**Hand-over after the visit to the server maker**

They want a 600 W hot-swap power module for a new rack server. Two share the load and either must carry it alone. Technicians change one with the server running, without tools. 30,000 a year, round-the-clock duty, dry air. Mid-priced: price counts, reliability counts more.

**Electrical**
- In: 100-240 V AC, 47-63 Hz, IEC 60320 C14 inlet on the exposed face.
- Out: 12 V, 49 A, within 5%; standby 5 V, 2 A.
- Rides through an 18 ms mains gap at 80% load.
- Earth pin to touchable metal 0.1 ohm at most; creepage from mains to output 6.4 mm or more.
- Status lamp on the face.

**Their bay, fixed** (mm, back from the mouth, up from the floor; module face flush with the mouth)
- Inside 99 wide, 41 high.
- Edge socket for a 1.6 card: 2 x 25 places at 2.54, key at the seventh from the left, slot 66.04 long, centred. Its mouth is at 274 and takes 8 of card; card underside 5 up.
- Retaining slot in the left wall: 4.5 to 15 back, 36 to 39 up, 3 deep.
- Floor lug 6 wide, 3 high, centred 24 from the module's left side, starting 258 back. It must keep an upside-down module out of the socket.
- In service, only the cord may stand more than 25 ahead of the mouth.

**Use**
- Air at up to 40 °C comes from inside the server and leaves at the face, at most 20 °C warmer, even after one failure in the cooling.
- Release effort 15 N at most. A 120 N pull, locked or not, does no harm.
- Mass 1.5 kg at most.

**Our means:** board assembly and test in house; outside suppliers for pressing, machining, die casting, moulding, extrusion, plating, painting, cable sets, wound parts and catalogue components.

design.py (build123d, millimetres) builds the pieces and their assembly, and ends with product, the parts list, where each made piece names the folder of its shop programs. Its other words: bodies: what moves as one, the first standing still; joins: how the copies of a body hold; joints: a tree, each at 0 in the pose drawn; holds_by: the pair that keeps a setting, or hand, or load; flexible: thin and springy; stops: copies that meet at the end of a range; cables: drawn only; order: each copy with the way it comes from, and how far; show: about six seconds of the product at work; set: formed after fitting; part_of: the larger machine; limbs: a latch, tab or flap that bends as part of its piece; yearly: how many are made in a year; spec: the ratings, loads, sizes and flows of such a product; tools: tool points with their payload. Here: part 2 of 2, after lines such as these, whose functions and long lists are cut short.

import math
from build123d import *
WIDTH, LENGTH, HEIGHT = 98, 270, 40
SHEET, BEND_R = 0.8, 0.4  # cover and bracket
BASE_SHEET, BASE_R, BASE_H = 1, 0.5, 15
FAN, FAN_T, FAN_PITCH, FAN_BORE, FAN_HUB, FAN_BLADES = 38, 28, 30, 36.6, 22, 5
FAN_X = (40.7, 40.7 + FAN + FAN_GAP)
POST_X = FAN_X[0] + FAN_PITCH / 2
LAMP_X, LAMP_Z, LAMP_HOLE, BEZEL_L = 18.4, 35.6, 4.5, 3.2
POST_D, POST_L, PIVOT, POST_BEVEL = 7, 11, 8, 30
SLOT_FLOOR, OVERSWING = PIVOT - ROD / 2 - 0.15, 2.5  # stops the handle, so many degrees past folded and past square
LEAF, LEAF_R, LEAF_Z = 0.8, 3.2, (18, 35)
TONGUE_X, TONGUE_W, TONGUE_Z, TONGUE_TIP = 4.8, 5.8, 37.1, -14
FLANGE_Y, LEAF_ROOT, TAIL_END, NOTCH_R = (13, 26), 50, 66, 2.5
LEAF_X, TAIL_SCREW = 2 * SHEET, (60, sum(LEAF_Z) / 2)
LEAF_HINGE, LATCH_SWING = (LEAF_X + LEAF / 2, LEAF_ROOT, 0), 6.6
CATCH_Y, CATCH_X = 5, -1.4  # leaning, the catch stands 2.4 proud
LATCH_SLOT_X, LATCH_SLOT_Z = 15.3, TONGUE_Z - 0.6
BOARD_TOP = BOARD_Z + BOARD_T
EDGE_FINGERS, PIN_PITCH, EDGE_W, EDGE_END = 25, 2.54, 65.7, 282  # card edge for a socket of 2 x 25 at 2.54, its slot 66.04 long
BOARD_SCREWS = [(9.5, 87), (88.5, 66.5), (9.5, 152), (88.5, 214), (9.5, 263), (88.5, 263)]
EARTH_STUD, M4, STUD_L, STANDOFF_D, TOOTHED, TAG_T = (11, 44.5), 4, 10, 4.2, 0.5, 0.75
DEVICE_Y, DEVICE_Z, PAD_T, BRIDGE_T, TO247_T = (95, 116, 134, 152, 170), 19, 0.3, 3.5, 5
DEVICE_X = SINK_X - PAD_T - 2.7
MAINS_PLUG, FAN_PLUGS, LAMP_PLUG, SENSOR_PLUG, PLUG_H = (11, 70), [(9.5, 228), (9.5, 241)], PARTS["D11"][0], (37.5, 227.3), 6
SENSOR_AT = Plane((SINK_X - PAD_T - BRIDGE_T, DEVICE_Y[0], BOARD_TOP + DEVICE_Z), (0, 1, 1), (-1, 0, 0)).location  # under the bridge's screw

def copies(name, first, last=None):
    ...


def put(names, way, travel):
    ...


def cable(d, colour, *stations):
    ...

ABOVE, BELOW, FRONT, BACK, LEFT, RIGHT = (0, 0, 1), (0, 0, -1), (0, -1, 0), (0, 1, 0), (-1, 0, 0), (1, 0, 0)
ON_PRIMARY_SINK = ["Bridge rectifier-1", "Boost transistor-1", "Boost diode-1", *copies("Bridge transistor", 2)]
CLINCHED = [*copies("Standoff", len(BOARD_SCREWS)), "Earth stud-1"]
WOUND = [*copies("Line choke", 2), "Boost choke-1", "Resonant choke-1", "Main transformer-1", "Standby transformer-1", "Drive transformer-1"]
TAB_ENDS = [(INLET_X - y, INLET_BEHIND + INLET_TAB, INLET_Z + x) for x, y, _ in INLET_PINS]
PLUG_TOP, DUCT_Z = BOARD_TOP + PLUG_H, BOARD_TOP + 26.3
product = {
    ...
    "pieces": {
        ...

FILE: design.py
        # Losses are those of full load from 100 V mains
        **{name: {"bought": sold_as, "material": material, "finish": finish, "grams": grams} for name, sold_as, material, finish, grams in (
            ("Bridge rectifier", "bridge rectifier GBU, 15 A 800 V, 11.5 W loss", "epoxy", "black plastic", 4),
            ("Boost transistor", "MOSFET TO-247, 600 V 0.1 ohm, 8 W loss", "epoxy", "black plastic", 6),
            ("Boost diode", "silicon carbide diode TO-247, 650 V 10 A, 3 W loss", "epoxy", "black plastic", 6),
            ("Bridge transistor", "MOSFET TO-247, 600 V 0.19 ohm, 2.5 W loss", "epoxy", "black plastic", 6),
            ("Sink thermistor", "ring-lug NTC thermistor 10k, M3, sleeved leads, reinforced insulation 4 kV", "copper, tinned", "tin", 0.5),
            ("Line choke", "common-mode choke 2 x 3 mH 8 A", "ferrite and copper", "copper", 22),
            ("Boost choke", "ring-core choke, High Flux 60u 27 x 15 x 11, 80 turns of 0.9, 480 uH falling to 290 at 9.6 A, 8.5 W loss", "nickel-iron powder and copper", "copper", 58),
            ("Resonant choke", "gapped ferrite choke EF20, 28 turns of litz wire, 18 uH 7 A peak, 1.3 W loss", "ferrite and copper", "#d8b92e plastic", 15),
            ("Main transformer", "ferrite transformer PQ32, 16:1+1, primary 110 uH, triple-insulated wire, taped core, 3 kV, 7 W loss", "ferrite and copper", "#d8b92e plastic", 95),
            ("Standby transformer", "flyback transformer EE19, 13 V and 18 V, triple-insulated wire, taped core, 3 kV", "ferrite and copper", "#d8b92e plastic", 14),
            ("Drive transformer", "gate drive transformer 1:1:1", "ferrite and copper", "#d8b92e plastic", 4),
            ("Bulk capacitor", "electrolytic capacitor 390 uF 450 V, 25 x 50, 105 C", "aluminium", "#4a2c24 plastic", 38),
            ("Second bulk capacitor", "electrolytic capacitor 220 uF 450 V, 25 x 35, 105 C", "aluminium", "#4a2c24 plastic", 27),
            ("Lamp connector", "wire-to-board connector, 2 poles at 2 mm, header and crimped plug", "brass in PA66", "white plastic", 0.3),
            ("Card header", "pin header 1x12, 2.54 mm pitch, angled", "brass in PBT", "black plastic", 1))},
    },
    "bodies": {"case": ["Base-1"], "handle": ["Handle-1"], "left rotor": ["Fan rotor-1"], "right rotor": ["Fan rotor-2"]},
    "joins": [
        *[[post, "Base-1", "press"] for post in CLINCHED],  # clinched by their flush heads
        *[[part, "Main board-1", "solder"] for part in (*ON_PRIMARY_SINK, *WOUND, "Bulk capacitor-1", "Second bulk capacitor-1", "Lamp connector-1", "Card header-1")],
        *[[f"Pivot rivet-{k}", f"Handle post-{k}", "stake"] for k in (1, 2)],
        *[[pin, "Latch spring-1", "stake"] for pin in copies("Latch rivet", 2)],
        *[[pin, "Front bracket-1", "stake"] for pin in copies("Corner rivet", 2)],
        ["Card header-1", "Control card-1", "solder"], *[[part, "Main board-1", "glue"] for part in ("Bulk capacitor-1", "Second bulk capacitor-1", "Boost choke-1", "Main transformer-1")],
        ["Mains inlet-1", "Front bracket-1", "snap"], ["Lamp bezel-1", "Front bracket-1", "snap"], ["Lamp-1", "Lamp bezel-1", "glue"],
        ["Liner-1", "Base-1", "glue"], ["Top liner-1", "Cover-1", "glue"], ["Rating label-1", "Cover-1", "glue"],  # self-adhesive
    ],
    "joints": [
        {"name": "handle", "type": "hinge", "on": "case", "moves": "handle", "at": [POST_X, -PIVOT, HEIGHT / 2], "axis": BELOW, "range": [-OVERSWING, 90 + OVERSWING],  # its stops
         "holds_by": ["Wave washer-1", "Handle-1"]},
        *[{"name": f"{side} fan", "type": "hinge", "on": "case", "moves": f"{side} rotor", "at": [x, FAN_T / 2, HEIGHT / 2], "axis": BACK}
          for side, x in zip(("left", "right"), FAN_X)],
    ],
    "limbs": [{"name": "latch", "of": "Latch spring-1", "box": [[CATCH_X - 2, TONGUE_TIP - 1, 0], [LATCH_SLOT_X, LEAF_ROOT - 1, HEIGHT]],
               "at": [*LEAF_HINGE[:2], TAIL_SCREW[1]], "axis": ABOVE, "range": [0, LATCH_SWING], "with": ["Latch tab-1", "Tab screw-1", "Tab nut-1"]}],
    "stops": [
        *[{"joint": "handle", "at": end, "between": ["Handle-1", "Handle post-1"]} for end in (-OVERSWING, 90 + OVERSWING)],
        {"joint": "latch", "at": LATCH_SWING, "between": ["latch", "Front bracket-1"]},
    ],
    "cables": [
        *[cable(2.4, colour, (tab, BACK), ((MAINS_PLUG[0], MAINS_PLUG[1] + dy - 8, 34 + dy / 2), BACK),
                *[((MAINS_PLUG[0], MAINS_PLUG[1] + dy, BOARD_TOP + z), BELOW) for z in (21, 10)])
          for colour, tab, dy in zip(("brown", "blue"), TAB_ENDS, (-3.96, 3.96))],
        cable(2.4, "green and yellow", (TAB_ENDS[2], BACK), ((29, 39, 9), (0.5, 1, -0.5)), ((EARTH_STUD[0] + 11.5, EARTH_STUD[1], BASE_SHEET + TOOTHED + 1.65), LEFT)),
        # Fan and lamp leads are sleeved for the mains side, and bedded in glue on the bulk capacitor; a fan's four cores are one cable
        *[cable(2.4, "black", ((x - 11, SHEET + FAN_T, HEIGHT - 4), BACK), ((lane, 90, DUCT_Z), BACK), ((lane, 165, DUCT_Z), BACK),
                ((plug[0], plug[1] - 16, z), BACK), ((*plug, PLUG_TOP), BELOW))
          for x, plug, lane, z in zip(FAN_X, FAN_PLUGS, (26, 28.6), (26, 29.5))],
        *[cable(1.4, colour, ((LAMP_X + side * PIN_PITCH / 2, BEZEL_L + 5, LAMP_Z), BACK), ((19 + side, 36, LAMP_Z - 1), BACK), ((23 + side * 0.8, 90, DUCT_Z), BACK),
                ((23 + side * 0.8, 165, DUCT_Z), BACK), ((13 + side * 0.8, 240, DUCT_Z), BACK), ((LAMP_PLUG[0], LAMP_PLUG[1] + side, PLUG_TOP), BELOW))
          for colour, side in (("red", 1), ("black", -1))],
        *[cable(0.9, "black", ((SENSOR_AT * Location((10.5, side * 0.45, 1.65))).position, (0, 1, 1)),
                *[((DEVICE_X + side * 0.5, y, DUCT_Z + 1), BACK) for y in (DEVICE_Y[1], DEVICE_Y[-1])],
                ((45 + side * 0.5, 196, DUCT_Z - 2), BACK), ((SENSOR_PLUG[0] + side, SENSOR_PLUG[1], PLUG_TOP), BELOW)) for side in (1, -1)],
    ],
    "order": [
        {"group": "primary sink", "steps": [  # a drilled comb holds the leads on their pitch while the screws are driven
            {"put": ["Primary heat sink-1"]}, put(["Bridge pad-1", *copies("Thermal pad", 4)], LEFT, 15), put(ON_PRIMARY_SINK, LEFT, 15),
            put(["Sink thermistor-1"], LEFT, 15), put(copies("Device screw", 5), LEFT, 15)]},
        {"group": "card", "steps": [{"put": ["Control card-1"]}, put(["Card header-1"], RIGHT, 10)]},
        {"group": "board", "steps": [  # the small parts come placed; all leads are soldered together once the large parts stand
            {"put": ["Main board-1"]}, put(["@primary sink"], ABOVE, 40), put(copies("Sink screw", 2), BELOW, 12),
            put([*WOUND, "Bulk capacitor-1", "Second bulk capacitor-1", "Lamp connector-1"], ABOVE, 40), put(["@card"], ABOVE, 40)]},
        {"group": "handle", "steps": [
            {"put": ["Handle-1"]}, put(copies("Handle post", 2), BACK, 12), put(copies("Wave washer", 2), FRONT, 8),
            put(["Pivot rivet-1"], ABOVE, 10), put(["Pivot rivet-2"], BELOW, 10)]},
        *[{"group": f"fan {k}", "steps": [{"put": [f"Fan frame-{k}", f"Fan rotor-{k}"]}]} for k in (1, 2)],
        {"group": "front", "steps": [
            {"put": ["Front bracket-1"]}, put(copies("Corner rivet", 2), LEFT, 8),
            {"put": ["Latch spring-1"], "path": [[5.2, 0, -0.55], [0, 85, 0]]}, put(copies("Latch rivet", 2), LEFT, 8),
            put(["Latch tab-1"], ABOVE, 12), put(["Tab nut-1"], BELOW, 10), put(["Tab screw-1"], ABOVE, 10),
            put(["Mains inlet-1"], FRONT, 45), put(["Lamp bezel-1"], FRONT, 8), put(["Lamp-1"], BACK, 45),
            put(["@fan 1"], RIGHT, 85), put(["@fan 2"], RIGHT, 45), put(copies("Fan screw", 6), FRONT, 14),
            put(["@handle"], FRONT, 20), put(copies("Post screw", 2), BACK, 40)]},
        {"group": "cover", "steps": [{"put": ["Cover-1"]}, put(["Top liner-1"], BELOW, 40), put(["Rating label-1"], ABOVE, 10)]},
        {"put": ["Base-1"]}, put(CLINCHED, BELOW, 12), put(["Liner-1"], ABOVE, 40),
        put(["Toothed washer-1"], ABOVE, 40), put(["@board"], ABOVE, 45), put(copies("Board screw", len(BOARD_SCREWS)), ABOVE, 40),
        put(["@front"], FRONT, 30), put(copies("Case screw", 2), BELOW, 8),
        # The leads are plugged in with the earth tag, before the cover goes on
        put(["Earth tag-1"], ABOVE, 40), put(["Earth nut-1"], ABOVE, 40),
        {"put": ["@cover"], "path": [[0, 2, 0], [0, 0, 45]]}, put(copies("Case screw", 3, 4), ABOVE, 8), put(copies("Case screw", 5, 8), RIGHT, 8), put(copies("Case screw", 9, 13), LEFT, 8),
    ],
    "show": [
        {"light": True, "seconds": 0.5},
        {"move": {"left fan": 1800, "right fan": 1800}, "seconds": 2.5, "steady": True},
        {"light": False, "seconds": 0.3},
        {"move": {"handle": 90}, "seconds": 1},
        {"move": {"latch": 6}, "seconds": 0.6},
        {"move": {"latch": 0}, "seconds": 0.3},
        {"move": {"handle": 0}, "seconds": 0.8},
    ],
    "spec": {
        "volts": 230, "watts": 600, "grams": 1255,  # 100 to 240 V in; the watts are the output, 12 V 49 A and 5 V 2 A
        "mates": [["Mains inlet-1", "C14"]],
        "swap": {"pull": FRONT, "grip": "Handle-1", "release": "latch", "tools": False},
        "air": {"in": BACK, "watts": 85, "rise": 15}, "live": {"Primary heat sink-1": 340},  # the loss from 100 V mains, fans included
        "loads": [{"on": "Handle-1", "newtons": 150, "way": FRONT}, {"on": "Mains inlet-1", "newtons": 50, "way": FRONT},
                  {"on": "Latch spring-1", "newtons": 150, "way": BACK, "at": [CATCH_X, CATCH_Y, TONGUE_Z + LEAF / 2]}],
    },
}
